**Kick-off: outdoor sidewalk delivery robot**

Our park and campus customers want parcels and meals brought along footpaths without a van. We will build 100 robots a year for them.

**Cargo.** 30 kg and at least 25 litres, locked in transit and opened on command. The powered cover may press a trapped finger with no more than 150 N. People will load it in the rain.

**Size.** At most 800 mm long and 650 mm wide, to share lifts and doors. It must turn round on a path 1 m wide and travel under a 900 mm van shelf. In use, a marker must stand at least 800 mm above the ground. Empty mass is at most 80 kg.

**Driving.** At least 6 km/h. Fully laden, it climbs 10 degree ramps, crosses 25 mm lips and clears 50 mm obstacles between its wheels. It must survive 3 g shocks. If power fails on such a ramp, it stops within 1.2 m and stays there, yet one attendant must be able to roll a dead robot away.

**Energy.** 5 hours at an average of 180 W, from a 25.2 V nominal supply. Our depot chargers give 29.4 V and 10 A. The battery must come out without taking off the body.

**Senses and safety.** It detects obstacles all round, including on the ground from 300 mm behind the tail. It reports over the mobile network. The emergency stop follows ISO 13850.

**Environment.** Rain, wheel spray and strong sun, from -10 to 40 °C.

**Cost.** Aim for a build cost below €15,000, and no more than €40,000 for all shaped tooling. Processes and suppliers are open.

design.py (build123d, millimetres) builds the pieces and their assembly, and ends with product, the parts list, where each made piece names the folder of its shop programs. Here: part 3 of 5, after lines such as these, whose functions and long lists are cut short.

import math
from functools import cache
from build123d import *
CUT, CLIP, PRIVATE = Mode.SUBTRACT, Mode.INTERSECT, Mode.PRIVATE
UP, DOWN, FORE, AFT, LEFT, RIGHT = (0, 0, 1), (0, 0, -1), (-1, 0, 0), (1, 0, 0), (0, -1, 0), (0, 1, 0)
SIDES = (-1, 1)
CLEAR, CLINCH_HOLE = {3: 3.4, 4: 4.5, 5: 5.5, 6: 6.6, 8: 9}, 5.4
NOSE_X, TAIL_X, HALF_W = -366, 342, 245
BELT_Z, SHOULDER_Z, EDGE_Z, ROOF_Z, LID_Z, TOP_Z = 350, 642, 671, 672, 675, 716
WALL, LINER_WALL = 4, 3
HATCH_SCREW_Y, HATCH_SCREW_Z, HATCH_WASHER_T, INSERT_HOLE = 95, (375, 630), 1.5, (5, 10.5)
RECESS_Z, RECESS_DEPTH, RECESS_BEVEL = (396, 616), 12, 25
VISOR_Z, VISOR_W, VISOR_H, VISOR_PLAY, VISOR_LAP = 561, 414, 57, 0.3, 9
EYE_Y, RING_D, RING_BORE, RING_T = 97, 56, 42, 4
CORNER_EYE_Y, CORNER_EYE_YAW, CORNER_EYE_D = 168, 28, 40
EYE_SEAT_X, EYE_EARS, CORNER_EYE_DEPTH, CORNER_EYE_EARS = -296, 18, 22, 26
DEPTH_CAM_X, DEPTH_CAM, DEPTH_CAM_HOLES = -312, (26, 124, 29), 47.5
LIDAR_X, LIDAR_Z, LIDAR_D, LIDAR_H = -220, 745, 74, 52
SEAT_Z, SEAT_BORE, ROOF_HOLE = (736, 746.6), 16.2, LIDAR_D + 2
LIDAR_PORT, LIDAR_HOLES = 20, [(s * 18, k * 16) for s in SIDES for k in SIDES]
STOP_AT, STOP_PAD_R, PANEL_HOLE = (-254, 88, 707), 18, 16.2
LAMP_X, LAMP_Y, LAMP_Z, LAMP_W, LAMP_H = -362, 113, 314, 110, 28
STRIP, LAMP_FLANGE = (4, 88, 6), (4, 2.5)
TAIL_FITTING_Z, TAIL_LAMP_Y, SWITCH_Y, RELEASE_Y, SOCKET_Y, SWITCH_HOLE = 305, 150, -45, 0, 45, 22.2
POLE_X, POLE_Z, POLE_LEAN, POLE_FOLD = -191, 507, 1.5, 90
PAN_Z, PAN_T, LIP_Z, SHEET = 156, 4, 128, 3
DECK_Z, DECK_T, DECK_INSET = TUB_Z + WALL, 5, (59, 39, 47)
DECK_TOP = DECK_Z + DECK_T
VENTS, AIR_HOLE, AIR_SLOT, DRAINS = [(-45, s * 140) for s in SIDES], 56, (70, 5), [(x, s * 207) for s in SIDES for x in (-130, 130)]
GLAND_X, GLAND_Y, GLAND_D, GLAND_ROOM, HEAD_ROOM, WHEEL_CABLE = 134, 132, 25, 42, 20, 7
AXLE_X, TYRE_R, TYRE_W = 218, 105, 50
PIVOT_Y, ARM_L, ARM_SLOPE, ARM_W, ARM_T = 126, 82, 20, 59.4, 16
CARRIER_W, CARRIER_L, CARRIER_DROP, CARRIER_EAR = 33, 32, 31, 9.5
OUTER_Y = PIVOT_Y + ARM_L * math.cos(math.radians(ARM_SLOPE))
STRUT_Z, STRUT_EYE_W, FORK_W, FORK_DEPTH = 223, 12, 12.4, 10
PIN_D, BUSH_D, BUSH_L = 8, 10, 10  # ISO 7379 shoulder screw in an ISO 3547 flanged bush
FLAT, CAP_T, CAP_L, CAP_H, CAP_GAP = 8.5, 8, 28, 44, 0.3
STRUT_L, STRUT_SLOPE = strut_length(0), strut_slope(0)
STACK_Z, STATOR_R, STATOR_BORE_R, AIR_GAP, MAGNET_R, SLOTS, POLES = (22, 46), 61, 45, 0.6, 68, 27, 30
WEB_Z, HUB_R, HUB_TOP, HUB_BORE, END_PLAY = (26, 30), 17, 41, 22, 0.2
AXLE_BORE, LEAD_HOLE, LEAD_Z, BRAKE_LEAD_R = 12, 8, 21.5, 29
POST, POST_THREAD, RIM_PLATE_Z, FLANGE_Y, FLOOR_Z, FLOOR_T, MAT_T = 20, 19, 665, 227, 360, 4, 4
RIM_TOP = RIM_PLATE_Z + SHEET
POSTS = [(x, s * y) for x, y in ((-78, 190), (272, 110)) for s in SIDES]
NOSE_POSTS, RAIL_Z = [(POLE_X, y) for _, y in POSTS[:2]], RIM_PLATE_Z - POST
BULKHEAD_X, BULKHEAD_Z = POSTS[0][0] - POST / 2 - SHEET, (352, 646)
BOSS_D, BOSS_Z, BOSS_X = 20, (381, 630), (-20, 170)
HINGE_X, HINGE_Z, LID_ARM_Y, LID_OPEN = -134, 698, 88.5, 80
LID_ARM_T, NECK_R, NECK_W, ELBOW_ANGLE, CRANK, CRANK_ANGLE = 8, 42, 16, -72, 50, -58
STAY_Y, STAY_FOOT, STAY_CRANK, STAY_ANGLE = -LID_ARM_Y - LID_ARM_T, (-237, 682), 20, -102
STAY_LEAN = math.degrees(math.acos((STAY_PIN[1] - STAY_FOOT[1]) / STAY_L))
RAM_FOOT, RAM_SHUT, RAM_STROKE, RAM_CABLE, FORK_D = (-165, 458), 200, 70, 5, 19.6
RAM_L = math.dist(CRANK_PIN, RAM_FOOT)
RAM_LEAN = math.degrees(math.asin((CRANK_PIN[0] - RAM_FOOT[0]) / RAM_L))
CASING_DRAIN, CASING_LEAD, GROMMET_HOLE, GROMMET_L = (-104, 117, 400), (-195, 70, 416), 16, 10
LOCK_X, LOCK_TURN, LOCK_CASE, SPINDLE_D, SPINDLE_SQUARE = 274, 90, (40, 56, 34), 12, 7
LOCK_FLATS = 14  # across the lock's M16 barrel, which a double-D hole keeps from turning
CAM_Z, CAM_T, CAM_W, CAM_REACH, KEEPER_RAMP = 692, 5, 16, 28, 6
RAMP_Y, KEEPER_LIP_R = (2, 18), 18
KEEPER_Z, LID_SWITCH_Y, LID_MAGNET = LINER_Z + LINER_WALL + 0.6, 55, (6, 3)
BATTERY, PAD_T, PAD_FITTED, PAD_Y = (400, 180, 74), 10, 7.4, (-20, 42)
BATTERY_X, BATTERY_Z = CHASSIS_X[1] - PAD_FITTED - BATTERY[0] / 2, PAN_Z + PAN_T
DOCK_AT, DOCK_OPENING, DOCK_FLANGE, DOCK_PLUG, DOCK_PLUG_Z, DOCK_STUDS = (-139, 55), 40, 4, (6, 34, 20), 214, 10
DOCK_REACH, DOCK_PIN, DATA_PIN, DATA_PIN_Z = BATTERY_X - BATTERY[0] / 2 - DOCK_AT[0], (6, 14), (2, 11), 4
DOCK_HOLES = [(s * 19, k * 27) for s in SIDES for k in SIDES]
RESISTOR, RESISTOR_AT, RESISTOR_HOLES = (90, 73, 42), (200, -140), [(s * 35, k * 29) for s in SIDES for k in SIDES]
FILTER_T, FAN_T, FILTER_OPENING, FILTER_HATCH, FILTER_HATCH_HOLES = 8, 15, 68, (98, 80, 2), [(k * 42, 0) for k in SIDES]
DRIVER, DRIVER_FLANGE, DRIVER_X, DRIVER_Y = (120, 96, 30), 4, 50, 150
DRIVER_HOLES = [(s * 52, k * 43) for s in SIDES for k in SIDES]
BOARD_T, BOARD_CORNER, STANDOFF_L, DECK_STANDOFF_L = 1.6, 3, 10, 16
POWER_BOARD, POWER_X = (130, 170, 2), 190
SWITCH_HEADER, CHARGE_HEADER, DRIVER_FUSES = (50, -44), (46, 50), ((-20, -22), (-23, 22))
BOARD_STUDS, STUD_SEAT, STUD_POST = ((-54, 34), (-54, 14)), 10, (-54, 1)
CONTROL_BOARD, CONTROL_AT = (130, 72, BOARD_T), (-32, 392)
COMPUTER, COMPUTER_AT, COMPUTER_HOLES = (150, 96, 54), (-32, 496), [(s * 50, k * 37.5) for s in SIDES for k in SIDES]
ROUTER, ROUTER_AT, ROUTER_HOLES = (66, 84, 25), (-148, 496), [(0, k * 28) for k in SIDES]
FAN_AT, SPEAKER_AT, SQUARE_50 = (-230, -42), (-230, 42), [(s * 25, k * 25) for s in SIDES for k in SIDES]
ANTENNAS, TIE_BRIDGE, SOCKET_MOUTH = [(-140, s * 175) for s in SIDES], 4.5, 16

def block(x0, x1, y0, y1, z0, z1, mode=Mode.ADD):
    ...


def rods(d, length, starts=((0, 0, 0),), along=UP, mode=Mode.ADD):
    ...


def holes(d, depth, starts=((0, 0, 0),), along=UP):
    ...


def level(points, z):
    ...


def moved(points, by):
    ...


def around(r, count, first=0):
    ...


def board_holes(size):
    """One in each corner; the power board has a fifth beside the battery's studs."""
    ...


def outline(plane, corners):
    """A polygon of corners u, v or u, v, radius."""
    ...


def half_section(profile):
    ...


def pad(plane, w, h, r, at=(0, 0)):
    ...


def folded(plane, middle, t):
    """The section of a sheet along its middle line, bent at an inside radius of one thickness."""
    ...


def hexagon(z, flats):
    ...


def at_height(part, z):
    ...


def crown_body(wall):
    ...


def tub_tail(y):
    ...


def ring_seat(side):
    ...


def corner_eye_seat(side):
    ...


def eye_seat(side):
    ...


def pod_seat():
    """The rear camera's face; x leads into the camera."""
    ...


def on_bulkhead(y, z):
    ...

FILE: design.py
def make_actuator_rod():
    # Under a pull of 50 N the rod leaves the screw's nut, which is not drawn, and runs free as far as its end stop
    nut, gap = 62 + RAM_L - RAM_SHUT, LID_ARM_T / 2 + 0.3
    with BuildPart() as p:
        revolve(half_section([(0, nut), (11, nut), (11, nut + 12), (9, nut + 12), (9, RAM_L - 33), (FORK_D / 2, RAM_L - 32),
                              (FORK_D / 2, RAM_L + 9, 3), (0, RAM_L + 9)]), Axis.Z)
        block(-FORK_D, FORK_D, -gap, gap, RAM_L - 29, RAM_L + 10, CUT)
        holes(PIN_D + 0.1, FORK_D, [(0, -FORK_D / 2, RAM_L)], RIGHT)
    return p.part


def make_lock_case():
    # z = 0 is the underside of the rim frame
    top = CAM_Z - RIM_PLATE_Z - 1
    with BuildPart() as p:
        extrude(pad(Plane.XY, *LOCK_CASE[:2], 5), -LOCK_CASE[2])
        revolve(half_section([(0, 0), (8, 0), (8, top, 0.5), (0, top)]), Axis.Z)
        for s in SIDES:
            block(s * LOCK_FLATS / 2, s * 9, -8, 8, 0, top, CUT)
        holes(SPINDLE_D + 0.1, top + LOCK_CASE[2], [(0, 0, top)], DOWN)
    return p.part


def make_lock_spindle():
    # Its lower end is the hand knob
    seat, foot = CAM_Z - RIM_PLATE_Z, -LOCK_CASE[2] - 0.1
    with BuildPart() as p:
        revolve(half_section([(0, foot - 4), (10, foot - 4), (10, foot), (SPINDLE_D / 2, foot), (SPINDLE_D / 2, seat), (0, seat)]), Axis.Z)
        extrude(pad(Plane.XY.offset(foot - 2), 8, 32, 3), -16)
        extrude(pad(Plane.XY.offset(seat), SPINDLE_SQUARE, SPINDLE_SQUARE, 1), CAM_T - 0.3)
        holes(5, 14, [(0, 0, seat + CAM_T)], DOWN)
    return p.part


def make_lock_cam():
    with BuildPart() as p:
        extrude(pad(Plane.XY, CAM_REACH + CAM_W / 2 + 1, CAM_W, CAM_W, ((CAM_W / 2 + 1 - CAM_REACH) / 2, 0)), CAM_T)
        extrude(pad(Plane.XY, SPINDLE_SQUARE + 0.2, SPINDLE_SQUARE + 0.2, 0.8), CAM_T, mode=CUT)
    return p.part


def make_lid_keeper():
    # Bonded under the lid's tail. The cam swings in over the ramp and draws the lid down on its seal; the ear holds the magnet of the lid switch.
    skin, face, y = crown_body(WALL), LOCK_X - CAM_W / 2 - 3, CAM_W / 2
    low, high = CAM_Z - KEEPER_RAMP, CAM_Z + CAM_T + 3
    pocket = [(-y - 4, CAM_Z), (RAMP_Y[0], CAM_Z), (RAMP_Y[1], low), (CAM_REACH + 3, low), (CAM_REACH + 3, high), (-y - 4, high)]
    with BuildPart() as p:
        block(face - 28, face, -LID_SWITCH_Y, LID_SWITCH_Y + 7, KEEPER_Z, TOP_Z)
        block(face, LOCK_X + 7, LID_SWITCH_Y - 7, LID_SWITCH_Y + 7, KEEPER_Z, KEEPER_Z + 6)
        add(skin, mode=CLIP)
        extrude(outline(Plane.YZ.offset(LOCK_X), pocket), CAM_REACH + 3, dir=FORE, mode=CUT)
        # The lip is set back, so that only the cam's tip rides on it
        holes(2 * KEEPER_LIP_R, high - KEEPER_Z, [(LOCK_X, 0, KEEPER_Z)])
        holes(LID_MAGNET[0] + 0.2, LID_MAGNET[1], [(LOCK_X, LID_SWITCH_Y, KEEPER_Z)])
    return p.part


def make_lid_magnet():
    with BuildPart() as p:
        rods(*LID_MAGNET)
    return p.part


def make_lid_switch():
    with BuildPart() as p:
        panel_unit(20, 11, 16, 18)
    return p.part


def make_shell_boss():
    # Bonded inside a shell; it takes a heat-set insert
    with BuildPart() as p:
        rods(BOSS_D, HALF_W - WALL - FLANGE_Y)
        chamfer(at_height(p, 0), 1.5)
        holes(*INSERT_HOLE)
    return p.part


# Boards and bought electrics

def board(size):
    with BuildPart() as p:
        extrude(pad(Plane.XY, *size[:2], BOARD_CORNER), size[2])
        holes(3.2, size[2], level(board_holes(size), 0))
    return p.part


def make_power_board():
    plain = board(POWER_BOARD)
    with BuildPart() as p:
        add(plain)
        # Pegs of the Mega-Fit headers and the fuse holders
        holes(3, POWER_BOARD[2], level(moved([(s * 6.17, 6.03) for s in SIDES], SWITCH_HEADER) + moved([(x, -6.03) for x in (-5.17, 10.87)], CHARGE_HEADER), 0))
        holes(2.4, POWER_BOARD[2], [(x + s * 1.25, y + s * 6.4, 0) for s, (x, y) in zip(SIDES, DRIVER_FUSES)])
    return p.part


def make_control_board():
    return board(CONTROL_BOARD)


# Sockets of the bought units: kind, mouth, way out and way of the row, in each unit's own frame
MOUTHS = {"XT60": (16, 8.6), "MR60": (19.4, 8.4), "Micro-Fit 2x5": (16.3, 7.3), "Micro-Fit 2x2": (7.3, 7.3), "Micro-Fit 2x1": (7.3, 4.4), "JST XH 3": (10.2, 6.1),
          "JST XH 2": (7.7, 6.1), "RJ45": (14, 13.4), "USB-A": (16.4, 8.4), "USB-C": (12.4, 7), "SMA": (8.4, 8.4)}
DRIVER_PORTS = {"supply": ("XT60", (0, -24, DRIVER[2]), UP, AFT), "run": ("Micro-Fit 2x2", (0, -4, DRIVER[2]), UP, AFT),
                **{f"{name}{k}": (kind, (k * x, y, DRIVER[2]), UP, RIGHT) for k in SIDES
                   for name, kind, x, y in (("motor", "MR60", 48, 14), ("sensor", "Micro-Fit 2x5", 48, -12), ("can", "JST XH 3", 22, 20))}}
COMPUTER_PORTS = {**{name: (kind, (x, COMPUTER[1] / 2, 26), RIGHT, AFT) for name, kind, x in
                     (("corner1", "SMA", -64), ("eye1", "SMA", -46), ("depth", "USB-A", -20), ("lidar", "RJ45", 12), ("eye-1", "SMA", 44), ("corner-1", "SMA", 62))},
                  **{name: (kind, (x, -COMPUTER[1] / 2 + 12, COMPUTER[2]), UP, AFT) for name, kind, x in
                     (("speaker", "JST XH 2", -55), ("can", "JST XH 3", -20), ("supply", "Micro-Fit 2x1", 12), ("rear", "SMA", 34), ("lan", "RJ45", 55))}}
ROUTER_PORTS = {"lan": ("RJ45", (14, -28, ROUTER[2]), UP, AFT), "supply": ("Micro-Fit 2x1", (-14, -ROUTER[1] / 2, 14), LEFT, AFT),
                "aerial-1": ("SMA", (18, ROUTER[1] / 2, 14), RIGHT, AFT), "aerial1": ("SMA", (-18, ROUTER[1] / 2, 14), RIGHT, AFT)}
DEPTH_CAM_PORTS = {"usb": ("USB-C", (DEPTH_CAM[0], 0, 0), AFT, RIGHT)}
REAR_CAM_PORTS = {"coax": ("SMA", (DEPTH_CAM[0], 0, 0), AFT, RIGHT)}
CAMERA_PORTS = {"coax": ("SMA", (0, 0, -22), DOWN, AFT)}


def sockets(ports):
    for kind, at, out, row in ports.values():
        with Locations(Plane(origin=at, x_dir=row, z_dir=out)):
            Box(*MOUTHS[kind], 2.5, align=(Align.CENTER, Align.CENTER, Align.MAX), mode=CUT)


def make_battery():
    # Its socket lies off centre in the front face, so that it seats one way only; the rear face has a handle
    end, (deep, wide, high) = BATTERY[0] / 2, DOCK_PLUG
    with BuildPart() as p:
        extrude(pad(Plane.XY, *BATTERY[:2], 8), BATTERY[2])
        fillet(at_height(p, BATTERY[2]), 3)
        extrude(pad(Plane.YZ.offset(-end), wide + 1, high + 1, 3, (DOCK_AT[1], DOCK_PLUG_Z - BATTERY_Z)), deep + 1, mode=CUT)
        holes(DOCK_PIN[0], DOCK_PIN[1] + 4, [(-end, DOCK_AT[1] + s * DOCK_STUDS, DOCK_PLUG_Z - BATTERY_Z) for s in SIDES], AFT)
        holes(DATA_PIN[0], DATA_PIN[1] + 4, [(-end, DOCK_AT[1], DOCK_PLUG_Z - BATTERY_Z + k * DATA_PIN_Z) for k in SIDES], AFT)
        extrude(pad(Plane.YZ.offset(end), 84, 60, 8, (-40, BATTERY[2] / 2)), -38, mode=CUT)
        rods(12, 84, [(end - 7, -82, BATTERY[2] / 2)], RIGHT)
    return p.part


def make_battery_dock():
    # Hangs through the deck, ahead of the pack, which mates with it as it slides home; z = 0 is the deck's top
    face, z, (deep, wide, high), contact, data_pin = DOCK_REACH, DOCK_PLUG_Z - DECK_TOP, DOCK_PLUG, make_dock_contact(), make_dock_data_pin()
    with BuildPart() as p:
        extrude(pad(Plane.YZ.offset(face - 2), wide, high, 3, (0, z)), deep + 2)
        chamfer(p.faces().sort_by(Axis.X)[-1].edges(), 2)
        block(-18, face - 2, -18, 18, z - 13, 0)
        extrude(pad(Plane.XY, 50, 66, 4), DOCK_FLANGE)
        rods(14, 6, [(0, s * DOCK_STUDS, DOCK_FLANGE) for s in SIDES])
        # A barrier stands between the studs
        block(-12, 20, -1, 1, DOCK_FLANGE, DOCK_FLANGE + 18)
        with Locations(*[(0, s * DOCK_STUDS) for s in SIDES]):
            add(contact, mode=CUT)
        with Locations(*data_pin_places()):
            add(data_pin, mode=CUT)
        holes(CLEAR[4], DOCK_FLANGE, level(DOCK_HOLES, 0))
    return p.part


def make_dock_contact():
    # A stud above the deck and a pin in the pack's socket
    z = DOCK_PLUG_Z - DECK_TOP
    with BuildPart() as p:
        block(-4, 4, -4, 4, z - 4, z + 4)
        rods(DOCK_PIN[0], DOCK_FLANGE + 16 - z, [(0, 0, z)])
        rods(DOCK_PIN[0], DOCK_REACH + DOCK_PIN[1], [(0, 0, z)], AFT)
        chamfer(p.faces().sort_by(Axis.X)[-1].edges(), 1)
    return p.part


def make_dock_data_pin():
    # Its collar is moulded into the plug
    d, length = DATA_PIN
    with BuildPart() as p:
        rods(d, length)
        chamfer(at_height(p, length), 0.3)
        rods(d + 1.5, 1.5)
    return p.part


def data_pin_places():
    return [aim((DOCK_REACH, 0, DOCK_PLUG_Z - DECK_TOP + k * DATA_PIN_Z), AFT) for k in SIDES]


def make_brake_resistor():
    with BuildPart() as p:
        extrude(pad(Plane.XY, *RESISTOR[:2], 2), DRIVER_FLANGE)
        extrude(pad(Plane.XY, RESISTOR[0], 46, 2), RESISTOR[2])
        with Locations((0, 0, RESISTOR[2])), GridLocations(0, 7, 1, 6):
            Box(RESISTOR[0], 3.5, 12, mode=CUT)
        holes(CLEAR[4], DRIVER_FLANGE, level(RESISTOR_HOLES, 0))
    return p.part


def make_air_filter():
    # Louvres shed the spray; the mat on them is not drawn
    with BuildPart() as p:
        extrude(pad(Plane.XY, 60, 60, 4), FILTER_T)
        holes(AIR_HOLE, FILTER_T)
        with Locations((0, 0, FILTER_T / 2)), GridLocations(0, 6, 1, 9):
            Box(58, 8.5, 1, rotation=(45, 0, 0))
        holes(CLEAR[4], FILTER_T, level(SQUARE_50, 0))
    return p.part


def make_motor_driver():
    with BuildPart() as p:
        extrude(pad(Plane.XY, *DRIVER[:2], 4), DRIVER_FLANGE)
        extrude(pad(Plane.XY, DRIVER[0], DRIVER[1] - 24, 4), DRIVER[2])
        holes(CLEAR[4], DRIVER_FLANGE, level(DRIVER_HOLES, 0))
        sockets(DRIVER_PORTS)
    return p.part


def make_computer():
    with BuildPart() as p:
        extrude(pad(Plane.XY, *COMPUTER[:2], 4), COMPUTER[2])
        with Locations((0, 14, COMPUTER[2])), GridLocations(9, 0, 15, 1):
            Box(5, 72, 24, mode=CUT)
        holes(4, 7, level(COMPUTER_HOLES, 0))
        sockets(COMPUTER_PORTS)
    return p.part

def make_router():
    with BuildPart() as p:
        extrude(pad(Plane.XY, *ROUTER[:2], 3), ROUTER[2])
        holes(4, 7, level(ROUTER_HOLES, 0))
        sockets(ROUTER_PORTS)
    return p.part


def make_antenna():
    with BuildPart() as p:
        rods(48, 14)
        fillet(at_height(p, 14), 5)
    return p.part


def make_fan():
    with BuildPart() as p:
        extrude(pad(Plane.XY, 60, 60, 4), FAN_T)
        holes(57, FAN_T)
        rods(26, 14)
        with Locations((0, 0, 1)), PolarLocations(21, 4, 45):
            Box(18, 3, 2)
        with Locations((0, 0, 8.5)), PolarLocations(19, 7):
            Box(16, 13, 1, rotation=(40, 0, 0))
        holes(CLEAR[4], FAN_T, level(SQUARE_50, 0))
    return p.part


def make_fan_guard():
    with BuildPart() as p:
        with BuildSketch():
            RectangleRounded(60, 60, 4)
            for r in (28, 21, 14):
                Circle(r, mode=CUT)
                Circle(r - 5.5)
            with PolarLocations(0, 2, 45, 180):
                Rectangle(60, 2)
        extrude(amount=1)
        holes(CLEAR[4], 1, level(SQUARE_50, 0))
    return p.part


def make_speaker():
    with BuildPart() as p:
        extrude(pad(Plane.XY, 62, 62, 6), 4)
        revolve(half_section([(0, 4), (27, 4), (16, 16), (20, 16), (20, 28, 1), (0, 28)]), Axis.Z)
        revolve(half_section([(0, 0), (25, 0), (8, 11), (0, 8)]), Axis.Z, mode=CUT)
        holes(CLEAR[4], 4, level(SQUARE_50, 0))
    return p.part


def make_lidar():
    r = LIDAR_D / 2
    with BuildPart() as p:
        revolve(half_section([(0, -10), (8, -10), (8, 0), (r, 0, 0.5), (r, 5), (r - 4, 5), (r - 4, LIDAR_H - 10), (r, LIDAR_H - 10), (r, LIDAR_H, 1.5), (0, LIDAR_H)]), Axis.Z)
        holes(3, 7, level(LIDAR_HOLES, 0))
    return p.part


def stereo_camera(ports):
    with BuildPart() as p:
        extrude(pad(Plane.YZ, *DEPTH_CAM[1:], 12), DEPTH_CAM[0])
        holes(11, 1.5, [(0, y, 0) for y in (-47.5, -12, 14, 47.5)], AFT)
        holes(4, 7, [(DEPTH_CAM[0], s * DEPTH_CAM_HOLES, 0) for s in SIDES], FORE)
        sockets(ports)
    return p.part


def make_depth_camera():
    return stereo_camera(DEPTH_CAM_PORTS)


def make_rear_camera():
    return stereo_camera(REAR_CAM_PORTS)


def camera_back(ears):
    extrude(pad(Plane.XY, 24, 24, 3), -22)
    extrude(pad(Plane.XY, 12, 2 * ears + 9, 4), -3)
    holes(CLEAR[3], 3, [(0, k * ears, 0) for k in SIDES], DOWN)
    sockets(CAMERA_PORTS)


def make_front_camera():
    with BuildPart() as p:
        revolve(outline(Plane.XZ, [(0, 0), (8, 0), (8, 15), (6, 15), (4, 18, 4), (0, 18)]), Axis.Z)
        camera_back(EYE_EARS)
    return p.part


def make_corner_camera():
    r = CORNER_EYE_D / 2
    with BuildPart() as p:
        revolve(outline(Plane.XZ, [(0, 0), (r, 0), (r, 15), (r - 2, 15), (10, 7), (9, 15, 7), (0, 15)]), Axis.Z)
        camera_back(CORNER_EYE_EARS)
    return p.part


def make_head_lamp():
    with BuildPart() as p:
        extrude(pad(Plane.YZ, *STRIP[1:], 1), STRIP[0])
    return p.part


def panel_unit(head, high, thread, deep):
    """A head that bears on the panel at z = 0, and a threaded barrel behind it."""
    revolve(half_section([(0, high), (head / 2, high, min(high / 2, 2)), (head / 2, 0), (thread / 2, 0), (thread / 2, -12), (thread / 2 - 1, -12), (thread / 2 - 1, -deep), (0, -deep)]), Axis.Z)


def make_stop_switch():
    with BuildPart() as p:
        panel_unit(20, 2, 16, 30)
    return p.part


def make_stop_button():
    with BuildPart() as p:
        revolve(outline(Plane.XZ, [(0, 2), (8, 2), (8, 5), (11, 5), (11, 14, 3), (0, 15)]), Axis.Z)
    return p.part


def make_tail_lamp():
    with BuildPart() as p:
        panel_unit(26, 7, 16, 18)
    return p.part


def make_main_switch():
    with BuildPart() as p:
        panel_unit(30, 4, 22, 32)
        extrude(pad(Plane.XY.offset(4), 7, 24, 3), 10)
    return p.part


def make_brake_release_switch():
    with BuildPart() as p:
        panel_unit(28, 6, 22, 32)
        block(-0.8, 0.8, -4, 4, -6, 6, CUT)
    return p.part


def make_charge_socket():
    with BuildPart() as p:
        panel_unit(30, 6, 22, 24)
        holes(SOCKET_MOUTH, 6, [(0, 0, 6)], DOWN)
        holes(3, 12, level(around(4, 3, 90), 0), DOWN)
    return p.part


def make_socket_cap():
    with BuildPart() as p:
        revolve(half_section([(0, 6), (5, 6), (5, 1), (SOCKET_MOUTH / 2 + 0.6, 1, 0.8), (SOCKET_MOUTH / 2 + 0.6, 6), (15, 6), (15, 8), (0, 8)]), Axis.Z)
        # A tab to peel it by, and a strap to a ring that is stretched round the socket's head
        extrude(pad(Plane.XY.offset(6), 14, 24, 6, (0, 18)), 2)
        revolve(half_section([(14.6, 0.5), (18, 0.5), (18, 2.5), (14.6, 2.5)]), Axis.Z)
        extrude(folded(Plane.YZ, [(-16, 1.5), (-34, 1.5), (-34, 7), (-13, 7)], 1.5), 4, both=True)
    return p.part


def make_tie_mount():
    with BuildPart() as p:
        extrude(pad(Plane.XY, 19, 19, 2), 1.5)
        extrude(pad(Plane.XY, 9, 6, 1), TIE_BRIDGE)
        block(-2.5, 2.5, -3, 3, 1.5, 3.3, CUT)
    return p.part


# Standard parts

def make_cap_screw(d, length):
    head, key = {3: (5.5, 2.5), 4: (7, 3), 5: (8.5, 4), 6: (10, 5)}[d]
    with BuildPart() as p:
        revolve(half_section([(0, -length), (d / 2, -length, d / 10), (d / 2, 0), (head / 2, 0), (head / 2, d, d / 10), (0, d)]), Axis.Z)
        extrude(hexagon(d, key), -0.55 * d, mode=CUT)
    return p.part


def make_button_screw(d, length):
    r, high = 0.95 * d, 0.55 * d
    with BuildPart() as p:
        with BuildSketch(Plane.XZ):
            with BuildLine():
                Polyline((0.4 * r, high), (0, high), (0, -length), (0.4 * d, -length), (d / 2, 0.1 * d - length), (d / 2, 0), (r, 0), (r, 0.15 * high))
                RadiusArc((r, 0.15 * high), (0.4 * r, high), -1.3 * r)
            make_face()
        revolve(axis=Axis.Z)
        extrude(hexagon(high, {3: 2, 4: 2.5, 5: 3, 8: 5}[d]), -0.6 * high, mode=CUT)
    return p.part


def make_countersunk_screw(d, length):
    with BuildPart() as p:
        revolve(half_section([(0, -length), (d / 2, -length, d / 10), (d / 2, -0.62 * d), (1.12 * d, 0), (0, 0)]), Axis.Z)
        extrude(hexagon(0, 0.6 * d), -0.44 * d, mode=CUT)
    return p.part


def make_tapping_screw(length):
    with BuildPart() as p:
        revolve(half_section([(0, -length), (0.3, -length), (1.45, 2.3 - length), (1.45, 0), (2.75, 0), (2.75, 2.4, 1), (0, 2.4)]), Axis.Z)
        with Locations((0, 0, 2.4)), PolarLocations(0, 2, 0, 180):
            Box(3, 0.7, 2.6, mode=CUT)
    return p.part


PIN_THREAD = (6, 1, 11)  # ISO 7379, size 8: thread, pitch, length


def make_shoulder_screw(length):
    thread, _, run = PIN_THREAD
    r, head, high = PIN_D / 2 - 0.015, 6.5, 5.5
    with BuildPart() as p:
        revolve(half_section([(0, -length - run), (thread / 2, -length - run, 0.5), (thread / 2, -length), (r, -length, 0.3), (r, 0), (head, 0), (head, high, 0.5), (0, high)]), Axis.Z)
        extrude(hexagon(high, 4), -3, mode=CUT)
    return p.part


def make_lock_nut(d=PIN_THREAD[0]):
    flats, body, high = {4: (7, 3.2, 5), 6: (10, 5.2, 7)}[d]
    with BuildPart() as p:
        extrude(hexagon(0, flats), body)
        revolve(half_section([(0, body), (0.47 * flats, body), (0.4 * flats, high), (0, high)]), Axis.Z)
        holes(d, high)
    return p.part


def make_set_screw(d, length):
    with BuildPart() as p:
        revolve(half_section([(0, -length), (d / 2, -length, 0.12 * d), (d / 2, 0), (0, 0)]), Axis.Z)
        extrude(hexagon(0, d / 2), -0.39 * d, mode=CUT)
    return p.part


def make_panel_nut(d):
    with BuildPart() as p:
        extrude(hexagon(0, d + 3), -4)
        holes(d, 4, along=DOWN)
    return p.part


def make_bush(bore, length):
    """The flange lies above z = 0 and the sleeve below."""
    r = bore / 2
    with BuildPart() as p:
        revolve(half_section([(r + 0.02, 1), (r + 3.5, 1), (r + 3.5, 0), (r + 1.02, 0), (r + 1.02, 1 - length, 0.3), (r + 0.02, 1 - length)]), Axis.Z)
    return p.part


def make_clinch_nut():
    with BuildPart() as p:
        revolve(half_section([(2, -0.9), (2.7, -0.9), (2.7, 0), (3.95, 0), (3.95, 2), (2, 2)]), Axis.Z)
    return p.part


def make_gland():
    r = GLAND_D / 2
    with BuildPart() as p:
        revolve(half_section([(9, -8), (r, -8, 0.5), (r, 7), (r + 1, 7), (r + 1, 22, 3), (WHEEL_CABLE / 2, 22), (WHEEL_CABLE / 2, 10), (9, 8)]), Axis.Z)
        for z, high in ((0, 4), (8, 8)):
            with BuildSketch(Plane.XY.offset(z)):
                RegularPolygon(r + 2.5, 6, major_radius=False)
                Circle(10, mode=CUT)
            extrude(amount=high)
    return p.part


def make_grommet(hole, bore, squeeze=0.6):
    """The head lies below z = 0; the body is squeezed into the hole above."""
    with BuildPart() as p:
        revolve(half_section([(bore / 2, -2), (hole / 2 + 2, -2, 0.8), (hole / 2 + 2, 0), (hole / 2 + squeeze, 0), (hole / 2 + squeeze, GROMMET_L, 0.8), (bore / 2, GROMMET_L)]), Axis.Z)
    return p.part


def make_dowel(d, length):
    with BuildPart() as p:
        revolve(half_section([(0, 0), (d / 2, 0, 0.3), (d / 2, length, 0.3), (0, length)]), Axis.Z)
    return p.part


# Places

def aim(point, way):
    return Plane(origin=point, z_dir=way).location


def spot(place, point=(0, 0, 0)):
    return [round(v, 3) for v in (place * Pos(*point)).position]


def way(place, direction=UP):
    return [round(v, 6) for v in (place * Pos(*direction)).position - place.position]


def copies(name, count, first=1):
    return [f"{name}-{first + k}" for k in range(count)]


def share(name, count, n):
    """The copies that belong to set n, where each set has count of them."""
    return copies(name, count, (n - 1) * count + 1)


def endward(corner):
    """The way along a corner's own x that leads to the nearer end of the robot."""
    return round(way(corner, AFT)[0] * corner.position.X / AXLE_X)


CORNERS = {name: Pos(k * AXLE_X, 0) * Rot(0, 0, 90 - 90 * s) for name, k, s in (("front left", -1, -1), ("rear left", 1, -1), ("front right", -1, 1), ("rear right", 1, 1))}
HUB = Pos(0, OUTER_Y + CARRIER_L / 2, TYRE_R) * Rot(-90, 0, 0)
STRUT = Pos(0, PIVOT_Y, STRUT_Z) * Rot(-90 - STRUT_SLOPE, 0, 0)
CLAMP = Plane(origin=(FLAT, OUTER_Y, TYRE_R), x_dir=RIGHT, z_dir=AFT).location
POLE_SEAT = Pos(POLE_X, RECESS_DEPTH - HALF_W, POLE_Z) * Rot(90, 0, 0)
POLE = POLE_SEAT * Rot(0, 0, POLE_LEAN)
RAM = Pos(RAM_FOOT[0], LID_ARM_Y, RAM_FOOT[1]) * Rot(0, RAM_LEAN, 0)
STAY = Pos(STAY_FOOT[0], STAY_Y, STAY_FOOT[1]) * Rot(0, STAY_LEAN, 0)
LIDAR, STOP, DEPTH = Pos(LIDAR_X, 0, SEAT_Z[1]), Pos(*STOP_AT), Pos(DEPTH_CAM_X, 0, VISOR_Z)
PACK, DOCK, DUMP = Pos(BATTERY_X, 0, BATTERY_Z), Pos(*DOCK_AT, DECK_TOP), Pos(*RESISTOR_AT, DECK_TOP)
LOCK, LID_SWITCH = Pos(LOCK_X, 0, RIM_PLATE_Z), Pos(LOCK_X, LID_SWITCH_Y, RIM_TOP)
POWER, FAN = Pos(POWER_X, 0, DECK_Z + DECK_STANDOFF_L), Pos(*FAN_AT, DECK_TOP)
CONTROL = on_bulkhead(*CONTROL_AT) * Pos(0, 0, STANDOFF_L - SHEET)
DRIVERS = {s: Pos(DRIVER_X, s * DRIVER_Y, DECK_TOP) * Rot(0, 0, 90 - 90 * s) for s in SIDES}


# Wiring

TIE_SEATS = {
    **{name: ("Deck-1", (x, y, DECK_TOP), along, UP) for name, x, y, along in (
        ("pack front", -45, 42, AFT), ("pack rear", 45, 26, AFT), ("loom rear", 60, -15, AFT), ("loom front", -60, 5, AFT), ("link-1", 10, -55, RIGHT), ("link1", 10, 68, RIGHT),
        ("lamp-1", -265, -93, AFT), ("lamp1", -265, 93, AFT), ("lamps", -177, 20, RIGHT))},
    **{name: ("Rim frame-1", (-170, y, RIM_PLATE_Z), RIGHT, DOWN) for name, y in (("aerial right", 105), ("aerial middle", 15), ("aerial left", -66))},
    **{name: ("Upright-4", (POSTS[3][0], POSTS[3][1] - POST / 2, z), UP, LEFT) for name, z in (("lock upper", 530), ("lock lower", 400))},
    "data": ("Bulkhead-1", (BULKHEAD_X, 75, 370), RIGHT, FORE),
    "rear post": ("Upright-3", (POSTS[2][0], POSTS[2][1] + POST / 2, 410), UP, RIGHT),
    **{name: ("Cargo floor-1", (x, y, FLOOR_Z), AFT, DOWN) for name, x, y in (("floor rear", 215, -95), ("floor middle", 90, -88), ("floor front", -40, -88))},
    "bus": ("Upright-1", (POSTS[0][0], POSTS[0][1] + POST / 2, 336), AFT, RIGHT),
    "stop": ("Nose rail-1", (POLE_X, 30, RAIL_Z), AFT, DOWN),
}
TIES = {name: Plane(origin=at, x_dir=along, z_dir=out).location for name, (_, at, along, out) in TIE_SEATS.items()}
TIE_MOUNTS = dict(zip(TIES, copies("Tie mount", len(TIES))))
# At the motors' rated 150 W each and 80 % efficiency, with the pack run down to 21 V; the rest of the robot adds 5 A
DRIVER_AMPS, PACK_AMPS = 18, 41
DUMP_AMPS = 20  # the hardest stop from full speed gives back 610 W for a moment
LOOM_SIGNALS = ("SENSE_LEFT", "SENSE_RIGHT", "INHIBIT", "TAIL", "UNLOCK", "LOCKED", "SHUT", "LIFT")


def ties(*names, across=4):
    return {name: {"tie": TIE_MOUNTS[name], "at": spot(TIES[name], (0, 0, TIE_BRIDGE + across / 2)), "along": way(TIES[name], AFT)} for name in names}


def plug(copy, place, port, **more):
    kind, at, out, row = port
    return {"on": copy, "by": kind, "at": spot(place, at), "out": way(place, out), "row": way(place, row), **more}


def power(ref, **more):
    return {"board": "Power board-1", "ref": ref, **more}


def control(ref):
    return {"board": "Control board-1", "ref": ref}


def computer(port):
    return plug("Computer-1", on_bulkhead(*COMPUTER_AT), COMPUTER_PORTS[port])


def router(port):
    return plug("Router-1", on_bulkhead(*ROUTER_AT), ROUTER_PORTS[port])


def driver(side, port, **more):
    return plug(f"Motor driver-{SIDES.index(side) + 1}", DRIVERS[side], DRIVER_PORTS[port], **more)


def harness(name, after, ends, runs, holds=None, **conductors):
    return {"name": name, "after": after, "ends": ends, "holds": holds or {}, "runs": runs, **conductors}


def straight(size, *cores):
    """Wires from each pin of end a to the same pin of end b: net, colour, amps."""
    return [[net, f"a.{pin}", f"b.{pin}", f"{size} {colour}", amps] for pin, (net, colour, amps) in enumerate(cores, 1)]


def jumper(name, after, a, b, via, wires, holds=None, cover="twisted"):
    return harness(name, after, {"a": a, "b": b}, [{"via": ["a", *via, "b"], "cover": cover}], holds, wires=wires)


def patch(name, after, a, b, via, kind, d, holds=None):
    return harness(name, after, {"a": a, "b": b}, [["a", *via, "b"]], holds, cables=[{"kind": kind, "d": d, "from": "a", "to": "b", "amps": 0.3}])


def wheel_harness(name, c, n):
    """One jacketed cable, on which grommet and gland seal: from inside the hollow axle, in a loop between the arms, where spiral wrap guards it, to the driver."""
    hub, side, k = c * HUB, round(way(c, RIGHT)[1]), endward(c)
    inward = lambda x, y, z: spot(c, (-k * x, y, z))
    gland, later = AXLE_X - GLAND_X, {"after": "Motor driver-1"}
    port, tails = (AXLE_X + DRIVER_X - 48, (205, 185)) if c.position.X < 0 else (AXLE_X - DRIVER_X - 48, (105, 80))
    signals = (("5V", "red"), ("0V", "black"), ("HALL_U", "yellow"), ("HALL_V", "green"), ("HALL_W", "blue"), ("ENC_A", "white"), ("ENC_B", "grey"))
    # Net, its ends in the motor and at the driver, size, colour and amps
    cores = [*[(f"W{n}_{net}", f"coil.{pin}", f"motor.{pin}", 1.5, colour, 9) for pin, (net, colour) in enumerate(zip("UVW", ("yellow", "green", "blue")), 1)],
             *[(f"W{n}_{net}", f"hall.{pin}", f"sensor.{pin}", 0.14, colour, 0.05) for pin, (net, colour) in enumerate(signals, 1)],
             *[(f"W{n}_BRAKE{pin}", f"brake.{pin}", f"sensor.{pin + 8}", 0.14, colour, 0.3) for pin, colour in ((1, "orange"), (2, "brown"))]]
    return harness(
        f"{name.capitalize()} wheel", f"@{name} stator",
        {"coil": plug(f"Stator winding-{n}", hub, ("solder", (STATOR_BORE_R + 4.5, 0, 20), FORE, RIGHT), pitch=2.2),
         "hall": plug(f"Hall board-{n}", hub * Rot(0, 0, 25), ("solder", (46, 0, 17.2), FORE, RIGHT), pitch=1),
         "brake": plug(f"Brake-{n}", hub, ("solder", (-BRAKE_LEAD_R, 0, WEB_Z[1]), DOWN, RIGHT), pitch=1.2),
         "root": {"by": "strip", "at": spot(hub, (0, 0, 4)), "along": way(hub), "body": f"{name} carrier"},
         "fork": {"by": "strip", "at": inward(gland, GLAND_Y, 285), "along": UP},
         "motor": driver(side, f"motor{k}", fitted_in_place=True, **later), "sensor": driver(side, f"sensor{k}", fitted_in_place=True, **later)},
        [{"via": ["coil", 62, spot(hub, (14, -1.5, 21)), spot(hub, (3, -1.5, 20)), "root"], "dressed": True, "cover": "white sleeve"},
         {"via": ["hall", 61, spot(hub, (28, 10, 21)), spot(hub, (14, 2.2, 22)), spot(hub, (3, 2.2, 21)), "root"], "dressed": True, "cover": "white sleeve"},
         {"via": ["brake", 46, spot(hub, (-26, 0, 22.5)), spot(hub, (-5, 0, 21.5)), "root"], "dressed": True, "cover": "white sleeve"},
         ["root", 32, "grommet"], {"via": ["grommet", 175, inward(12, 165, 108), inward(52, 154, 122), inward(80, 140, 168), "wrap"], "cover": "spiral"},
         ["wrap", 20, "gland", 59, "fork"],
         *[["fork", length, inward(gland + 12, (GLAND_Y + y) / 2, z), inward(port - 10, y, z), end] for length, end, y, z in zip(tails, ("motor", "sensor"), (164, 136), (322, 312))]],
        {"grommet": {"by": f"Axle grommet-{n}", "at": spot(hub, (0, 0, 4 - CARRIER_L)), "along": way(hub), "after": f"Axle grommet-{n}"},
         "wrap": {"at": inward(gland, GLAND_Y, DECK_Z - 36), "along": UP},
         "gland": {"by": f"Cable gland-{n}", "at": inward(gland, GLAND_Y, DECK_Z - 16), "along": UP, **later}},
        cables=[{"kind": "3x1.5+9x0.14 robot cable", "d": WHEEL_CABLE, "from": "root", "to": "fork",
                 "cores": [[net, str(pin), str(pin), f"{colour} {size} mm2", amps] for pin, (net, _, _, size, colour, amps) in enumerate(cores, 1)]}],
        wires=[[net, a, b, f"{size} mm2 PTFE {colour}", amps] for pin, (net, inner, outer, size, colour, amps) in enumerate(cores, 1)
               for a, b in ((inner, f"root.{pin}"), (f"fork.{pin}", outer))])


def harnesses():
    # The steps after which harnesses are laid. Those of the nose have a loop, and are plugged while it is held 100 off.
    deck, bulkhead, nose = "Power board-1", "@floor", "Roof screw-1"
    can = straight("AWG24", ("CANH", "yellow", 0.05), ("CANL", "green", 0.05), ("GND", "black", 0.05))
    behind = lambda copy, y, by, deep, pitch: plug(copy, tub_tail(y).location, (by, (0, 0, -deep), DOWN, AFT), pitch=pitch)
    lamp_pair = lambda net, amps: [[name, f"board.{2 * k + pin}", f"{end}.{pin}", f"AWG24 {colour}", amps] for k, end in enumerate(("left", "right"))
                                   for pin, name, colour in ((1, "+12V", "red"), (2, net, "black"))]
    corner_ways = {-1: [335, [-222, -130, 540], [-205, -142, 505], [-185, -150, 545], [-190, -130, 602], [-180, -94, 606]],
                   1: [365, [-232, 138, 545], [-205, 152, 535], [-190, 155, 580], [-212, 112, 602], [-212, 60, 604], [-180, 32, 606]]}
    every = [wheel_harness(name, c, n) for n, (name, c) in enumerate(CORNERS.items(), 1)]
    for n, (s, hand) in enumerate(zip(SIDES, ("Left", "Right")), 1):
        eye, corner = computer(f"eye{s}"), computer(f"corner{s}")
        every += [
            jumper(f"{hand} driver supply", deck, power(f"J{n + 1}"), driver(s, "supply"), [180, [128, s * 72, 328], [62, s * 116, 330]],
                   straight("AWG12 silicone", ("GND", "black", DRIVER_AMPS), (f"V{hand.upper()}", "red", DRIVER_AMPS))),
            jumper(f"{hand} driver release", deck, power(f"J{n + 10}"), driver(s, "run"), [210, [110, s * 52, 305], [40, s * 100, 318], [42, s * 140, 312]],
                   straight("AWG22", ("RUN", "orange", 0.02), ("RUN", "yellow", 0.02), ("GND", "black", 0.6), (f"BRAKE_{hand.upper()}", "blue", 0.6))),
            jumper(f"{hand} tail lamp", deck, behind(f"Tail lamp-{n}", s * TAIL_LAMP_Y, "lead", 18, 2), power(f"J{n + 5}"), [165, [262, s * 152, 314], [222, s * 115, 312]],
                   straight("AWG22", ("AUX", "red", 0.03), ("TAIL_LOW", "black", 0.03))),
            patch(f"{hand} front camera", nose, plug(f"Front camera-{n}", eye_seat(s).location, CAMERA_PORTS["coax"]), eye,
                  [300, [-238, s * 80, 548], [-230, s * 42 - 12, 505], [-188, eye["at"][1], 540], [-160, eye["at"][1], 592], [-125, eye["at"][1], 592]], "coax", 2.8),
            patch(f"{hand} corner camera", nose, plug(f"Corner camera-{n}", corner_eye_seat(s).location, CAMERA_PORTS["coax"]), corner,
                  [*corner_ways[s], [-130, corner["at"][1], 604]], "coax", 2.8),
        ]
    aerial = lambda n: plug(f"Antenna-{n}", Pos(*ANTENNAS[n - 1], RIM_TOP), ("lead", (0, 0, 0), DOWN, AFT))
    return every + [
        harness("Battery", deck, {**{end: plug(contact, DOCK, ("ring M6", (0, s * DOCK_STUDS, DOCK_FLANGE + 6), AFT, UP))
                                     for s, end, contact in zip(SIDES, ("minus", "plus"), copies("Dock contact", 2))},
                                  **{end: power(ref, by="ring M5", at=spot(POWER, (*at, POWER_BOARD[2] + STUD_SEAT)), out=FORE, row=UP)
                                     for end, ref, at in zip(("pack", "ground"), ("J1", "J8"), BOARD_STUDS)}},
                [["minus", 84, "pack front"], ["plus", 89, "pack front"], {"via": ["pack front", 93, "pack rear"], "cover": "braid"}, ["pack rear", 83, "ground"], ["pack rear", 83, "pack"]],
                ties("pack front", "pack rear", across=15.2),
                wires=[["GND", "minus.1", "ground.1", "16 mm2 silicone black", PACK_AMPS], ["PACK", "plus.1", "pack.1", "16 mm2 silicone red", PACK_AMPS]]),
        jumper("Main switch", deck, behind("Main switch-1", SWITCH_Y, "screw", 32, 10), power("J9"), [80, [256, -42, 316]],
               straight("AWG12 silicone", ("SWITCH", "red", DUMP_AMPS), ("VMAIN", "orange", DUMP_AMPS))),
        jumper("Brake release", deck, behind("Brake release switch-1", RELEASE_Y, "screw", 32, 10), power("J14"), [95, [255, 8, 315]],
               straight("AWG22", ("KEY", "red", 1.2), ("PUSH", "blue", 1.2))),
        jumper("Charger", deck, behind("Charge socket-1", SOCKET_Y, "solder", 24, 5), power("J4"), [95, [256, 46, 320]],
               straight("AWG14 silicone", ("CHARGE", "red", 10), ("GND", "black", 10), ("PILOT", "white", 0.03))),
        jumper("Brake resistor", deck, plug("Brake resistor-1", DUMP, ("lead", (RESISTOR[0] / 2, 16, 20), AFT, RIGHT), pitch=4), power("J10", keyed="its XT60 is of the other gender than the drivers' outlets"),
               [215, [255, -118, 295], [232, -80, 335], [232, -25, 332]], straight("AWG12 silicone", ("DUMP", "black", DUMP_AMPS), ("VMAIN", "red", DUMP_AMPS)), cover="bonded"),
        harness("Lock", "@rim", {"lock": plug("Lock case-1", LOCK, ("lead", (0, LOCK_CASE[1] / 2, 6 - LOCK_CASE[2]), RIGHT, AFT), pitch=1.7),
                                 "switch": plug("Lid switch-1", LID_SWITCH, ("lead", (0, 0, -18), DOWN, AFT), pitch=1.7), "board": power("J13")},
                [["lock", 65, "fork"], ["switch", 60, "fork"], {"via": ["fork", 75, "lock upper", 132, "lock lower", 175, [272, 75, 345], [252, 28, 320], "board"], "cover": "sleeve"}],
                {**ties("lock upper", "lock lower", across=5.8), "fork": {"at": [LOCK_X, 70, 595], "along": UP}},
                wires=[[net, end, f"board.{pin}", f"AWG22 {colour}", amps] for pin, (net, end, colour, amps) in enumerate((
                    ("AUX", "lock.1", "red", 0.3), ("GND", "lock.2", "black", 0.3), ("UNLOCK", "lock.3", "blue", 0.01), ("LOCKED", "lock.4", "white", 0.01),
                    ("SHUT", "switch.1", "grey", 0.01), ("GND", "switch.2", "black", 0.01)), 1)]),
        jumper("Driver link", deck, driver(-1, "can1"), driver(1, "can-1"),
               [155, [22, -150, 305], [10, -100, 280], "link-1", 145, [10, -10, 272], [10, 32, 276], "link1", 145, [10, 102, 284], [22, 150, 305]], can, ties("link-1", "link1", across=3)),
        jumper("Driver bus", bulkhead, control("J3"), driver(-1, "can-1"), [160, [-135, -110, 375], [-125, -165, 340], "bus", 190, [30, -178, 335]], can, ties("bus", across=3)),
        jumper("Computer bus", bulkhead, control("J2"), computer("can"), [115, [-165, -12, 425], [-172, -12, 450]], can),
        jumper("Battery bus", bulkhead, plug("Battery dock-1", DOCK, ("lead", (-19, 0, DOCK_FLANGE), UP, RIGHT), pitch=1.6), control("J10"),
               [175, [-150, 70, 310], [-112, 100, 362], "data", 112, [-122, 48, 378], [-140, 34, 404]], can[:2], ties("data", across=3)),
        harness("Nose loom", bulkhead, {"power": power("J5"), "control": control("J1"), "computer": computer("supply"), "router": router("supply")},
                [{"via": ["power", 120, [116, -18, 302], [92, -16, 268], "loom rear", 124, "loom front", 150, [-135, 5, 270], "fork"], "cover": "braid"}, ["fork", 67, [-145, -3, 362], "control"],
                 ["fork", 165, [-178, -25, 400], [-180, -44, 450], "computer"], ["fork", 233, [-165, -30, 375], [-160, -108, 400], [-110, -134, 420], "router"]],
                {**ties("loom rear", "loom front", across=8.4), "fork": {"at": [-155, 5, 330], "along": UP}},
                wires=[["RUN", "power.1", "control.3", "AWG20 orange", 1.3],
                       *[[net, f"power.{pin}", f"control.{pin + 2}", f"AWG24 {colour}", 0.01] for pin, (net, colour) in
                         enumerate(zip(LOOM_SIGNALS, ("white", "grey", "yellow", "brown", "blue", "green", "violet", "pink")), 2)],
                       *[[net, f"power.{first + k}", f"{end}.{pin}", f"AWG20 {colour}", amps]
                         for k, (end, rail, amps) in enumerate((("computer", "LOGIC", 2.7), ("router", "ROUTER", 0.5), ("control", "AUX", 3)))
                         for net, first, pin, colour in ((rail, 13, 1, "red"), ("GND", 10, 2, "black"))]]),
        harness("Lid actuator", "@casing", {"a": plug("Actuator body-1", RAM, ("lead", (-42, 0, 20), DOWN, RIGHT)), "b": control("J4") | {"fitted_in_place": True}},
                [["a", 74, "grommet", 150, [-185, 62, 380], [-155, 35, 380], "b"]], {"grommet": {"by": "Lead grommet-1", "at": spot(Pos(*CASING_LEAD), (0, 0, GROMMET_L / 2)), "along": UP}},
                cables=[{"kind": "5x0.34 cable", "d": RAM_CABLE, "from": "a", "to": "b", "cores": [[net, str(pin), str(pin), colour, amps] for pin, (net, colour, amps) in enumerate((
                    ("LID_A", "red", 1.3), ("LID_B", "black", 1.3), ("+3V3", "white", 0.01), ("LID_POSITION", "blue", 0.01), ("GND", "yellow", 0.01)), 1)]}]),
        harness("Head lamps", bulkhead, {"board": control("J5"), **{end: plug(f"Head lamp-{n}", Location(), ("solder", (LAMP_X + STRIP[0] - 0.5, s * (LAMP_Y - 20), LAMP_Z), AFT, RIGHT), pitch=1.6)
                                                                  for n, (s, end) in enumerate(zip(SIDES, ("left", "right")), 1)}},
                [["left", 150, [-325, -93, 310], [-295, -93, 262], "lamp-1", 140, [-200, -88, 256], "fork"], ["fork", 102, [-150, -56, 350], "board"],
                 ["right", 150, [-325, 93, 310], [-295, 93, 262], "lamp1", 150, [-185, 85, 252], "lamps", 105, [-175, -25, 262], "fork"]],
                {**ties("lamp-1", "lamp1", "lamps", across=2.6), "fork": {"at": [-170, -48, 305], "along": UP}}, wires=lamp_pair("HEAD_LOW", 0.17)),
        harness("Ring lamps", nose, {"board": control("J6"), **{end: plug(f"Ring lamp-{n}", ring_seat(s).location, ("lead", (0, -(RING_D + RING_BORE) / 4, 0), DOWN, AFT), pitch=1.6)
                                                              for n, (s, end) in enumerate(zip(SIDES, ("left", "right")), 1)}},
                [["left", 130, [-280, -80, 520], "fork"], ["right", 160, [-280, 70, 520], "fork"],
                 {"via": ["fork", 290, [-250, -35, 375], [-200, -60, 372], [-150, -70, 418], "board"], "cover": "sleeve"}],
                {"fork": {"at": [-260, -20, 480], "along": DOWN}}, wires=lamp_pair("RING_LOW", 0.09)),
        jumper("Fan", bulkhead, plug("Fan-1", FAN, ("lead", (30, -18, 9), AFT, RIGHT), pitch=1.6), control("J7"), [168, [-165, -68, 280], [-140, -76, 350]],
               straight("AWG26", ("+12V", "red", 0.13), ("FAN_LOW", "black", 0.13))),
        jumper("Speaker", bulkhead, plug("Speaker-1", Pos(*SPEAKER_AT, DECK_TOP), ("lead", (20, 0, 22), AFT, RIGHT), pitch=1.6), computer("speaker"), [240, [-180, 36, 295], [-178, 23, 440]],
               straight("AWG24", ("SPEAKER_P", "red", 0.8), ("SPEAKER_N", "black", 0.8))),
        jumper("Stop button", "@casing", control("J9"), plug("Emergency stop switch-1", STOP, ("spade 2.8", (0, 0, -30), DOWN, AFT), pitch=4),
               [325, [-185, 7, 440], [-172, 0, 560], [-160, 18, 622], "stop", 175, [-235, 36, 615], [-256, 72, 600]],
               straight("AWG22", ("AUX", "red", 1.3), ("STOP", "orange", 1.3), ("AUX", "red", 1.3), ("STOP_LID", "violet", 1.3)), ties("stop", across=4.8), "sleeve"),
        patch("Depth camera", nose, plug("Depth camera-1", DEPTH, DEPTH_CAM_PORTS["usb"]), computer("depth"), [305, [-232, 0, 545], [-205, -14, 505], [-178, -20, 550], [-160, -12, 608], [-125, -12, 610]], "USB cable", 4),
        patch("Lidar", "@lidar", computer("lidar"), plug("Lidar-1", LIDAR, ("M12 8", (0, 0, -10), DOWN, AFT)), [224, [-135, -44, 612], [-200, -24, 615]], "Cat6", 5),
        patch("Router", bulkhead, computer("lan"), router("lan"), [148, [-200, -105, 462], [-195, -148, 466]], "Cat6", 5),
        patch("Left antenna", "@rim", aerial(1), router("aerial-1"), [130], "coax", 2.8),
        patch("Right antenna", "@rim", aerial(2), router("aerial1"), [110, [-155, 162, 638], "aerial right", 94, "aerial middle", 85, "aerial left", 180, [-168, -118, 645], [-120, -132, 600]], "coax", 2.8,
              ties("aerial right", "aerial middle", "aerial left", across=2.8)),
        patch("Rear camera", bulkhead, plug("Rear camera-1", pod_seat(), REAR_CAM_PORTS["coax"]), computer("rear"),
              [290, [272, -15, 565], [262, -75, 560], [272, -92, 480], "rear post", 108, [255, -95, 354], "floor rear", 130, "floor middle", 134, "floor front", 282,
               [-95, -92, 335], [-185, -88, 365], [-205, -72, 440]], "coax", 2.8, ties("rear post", "floor rear", "floor middle", "floor front", across=2.8)),
    ]
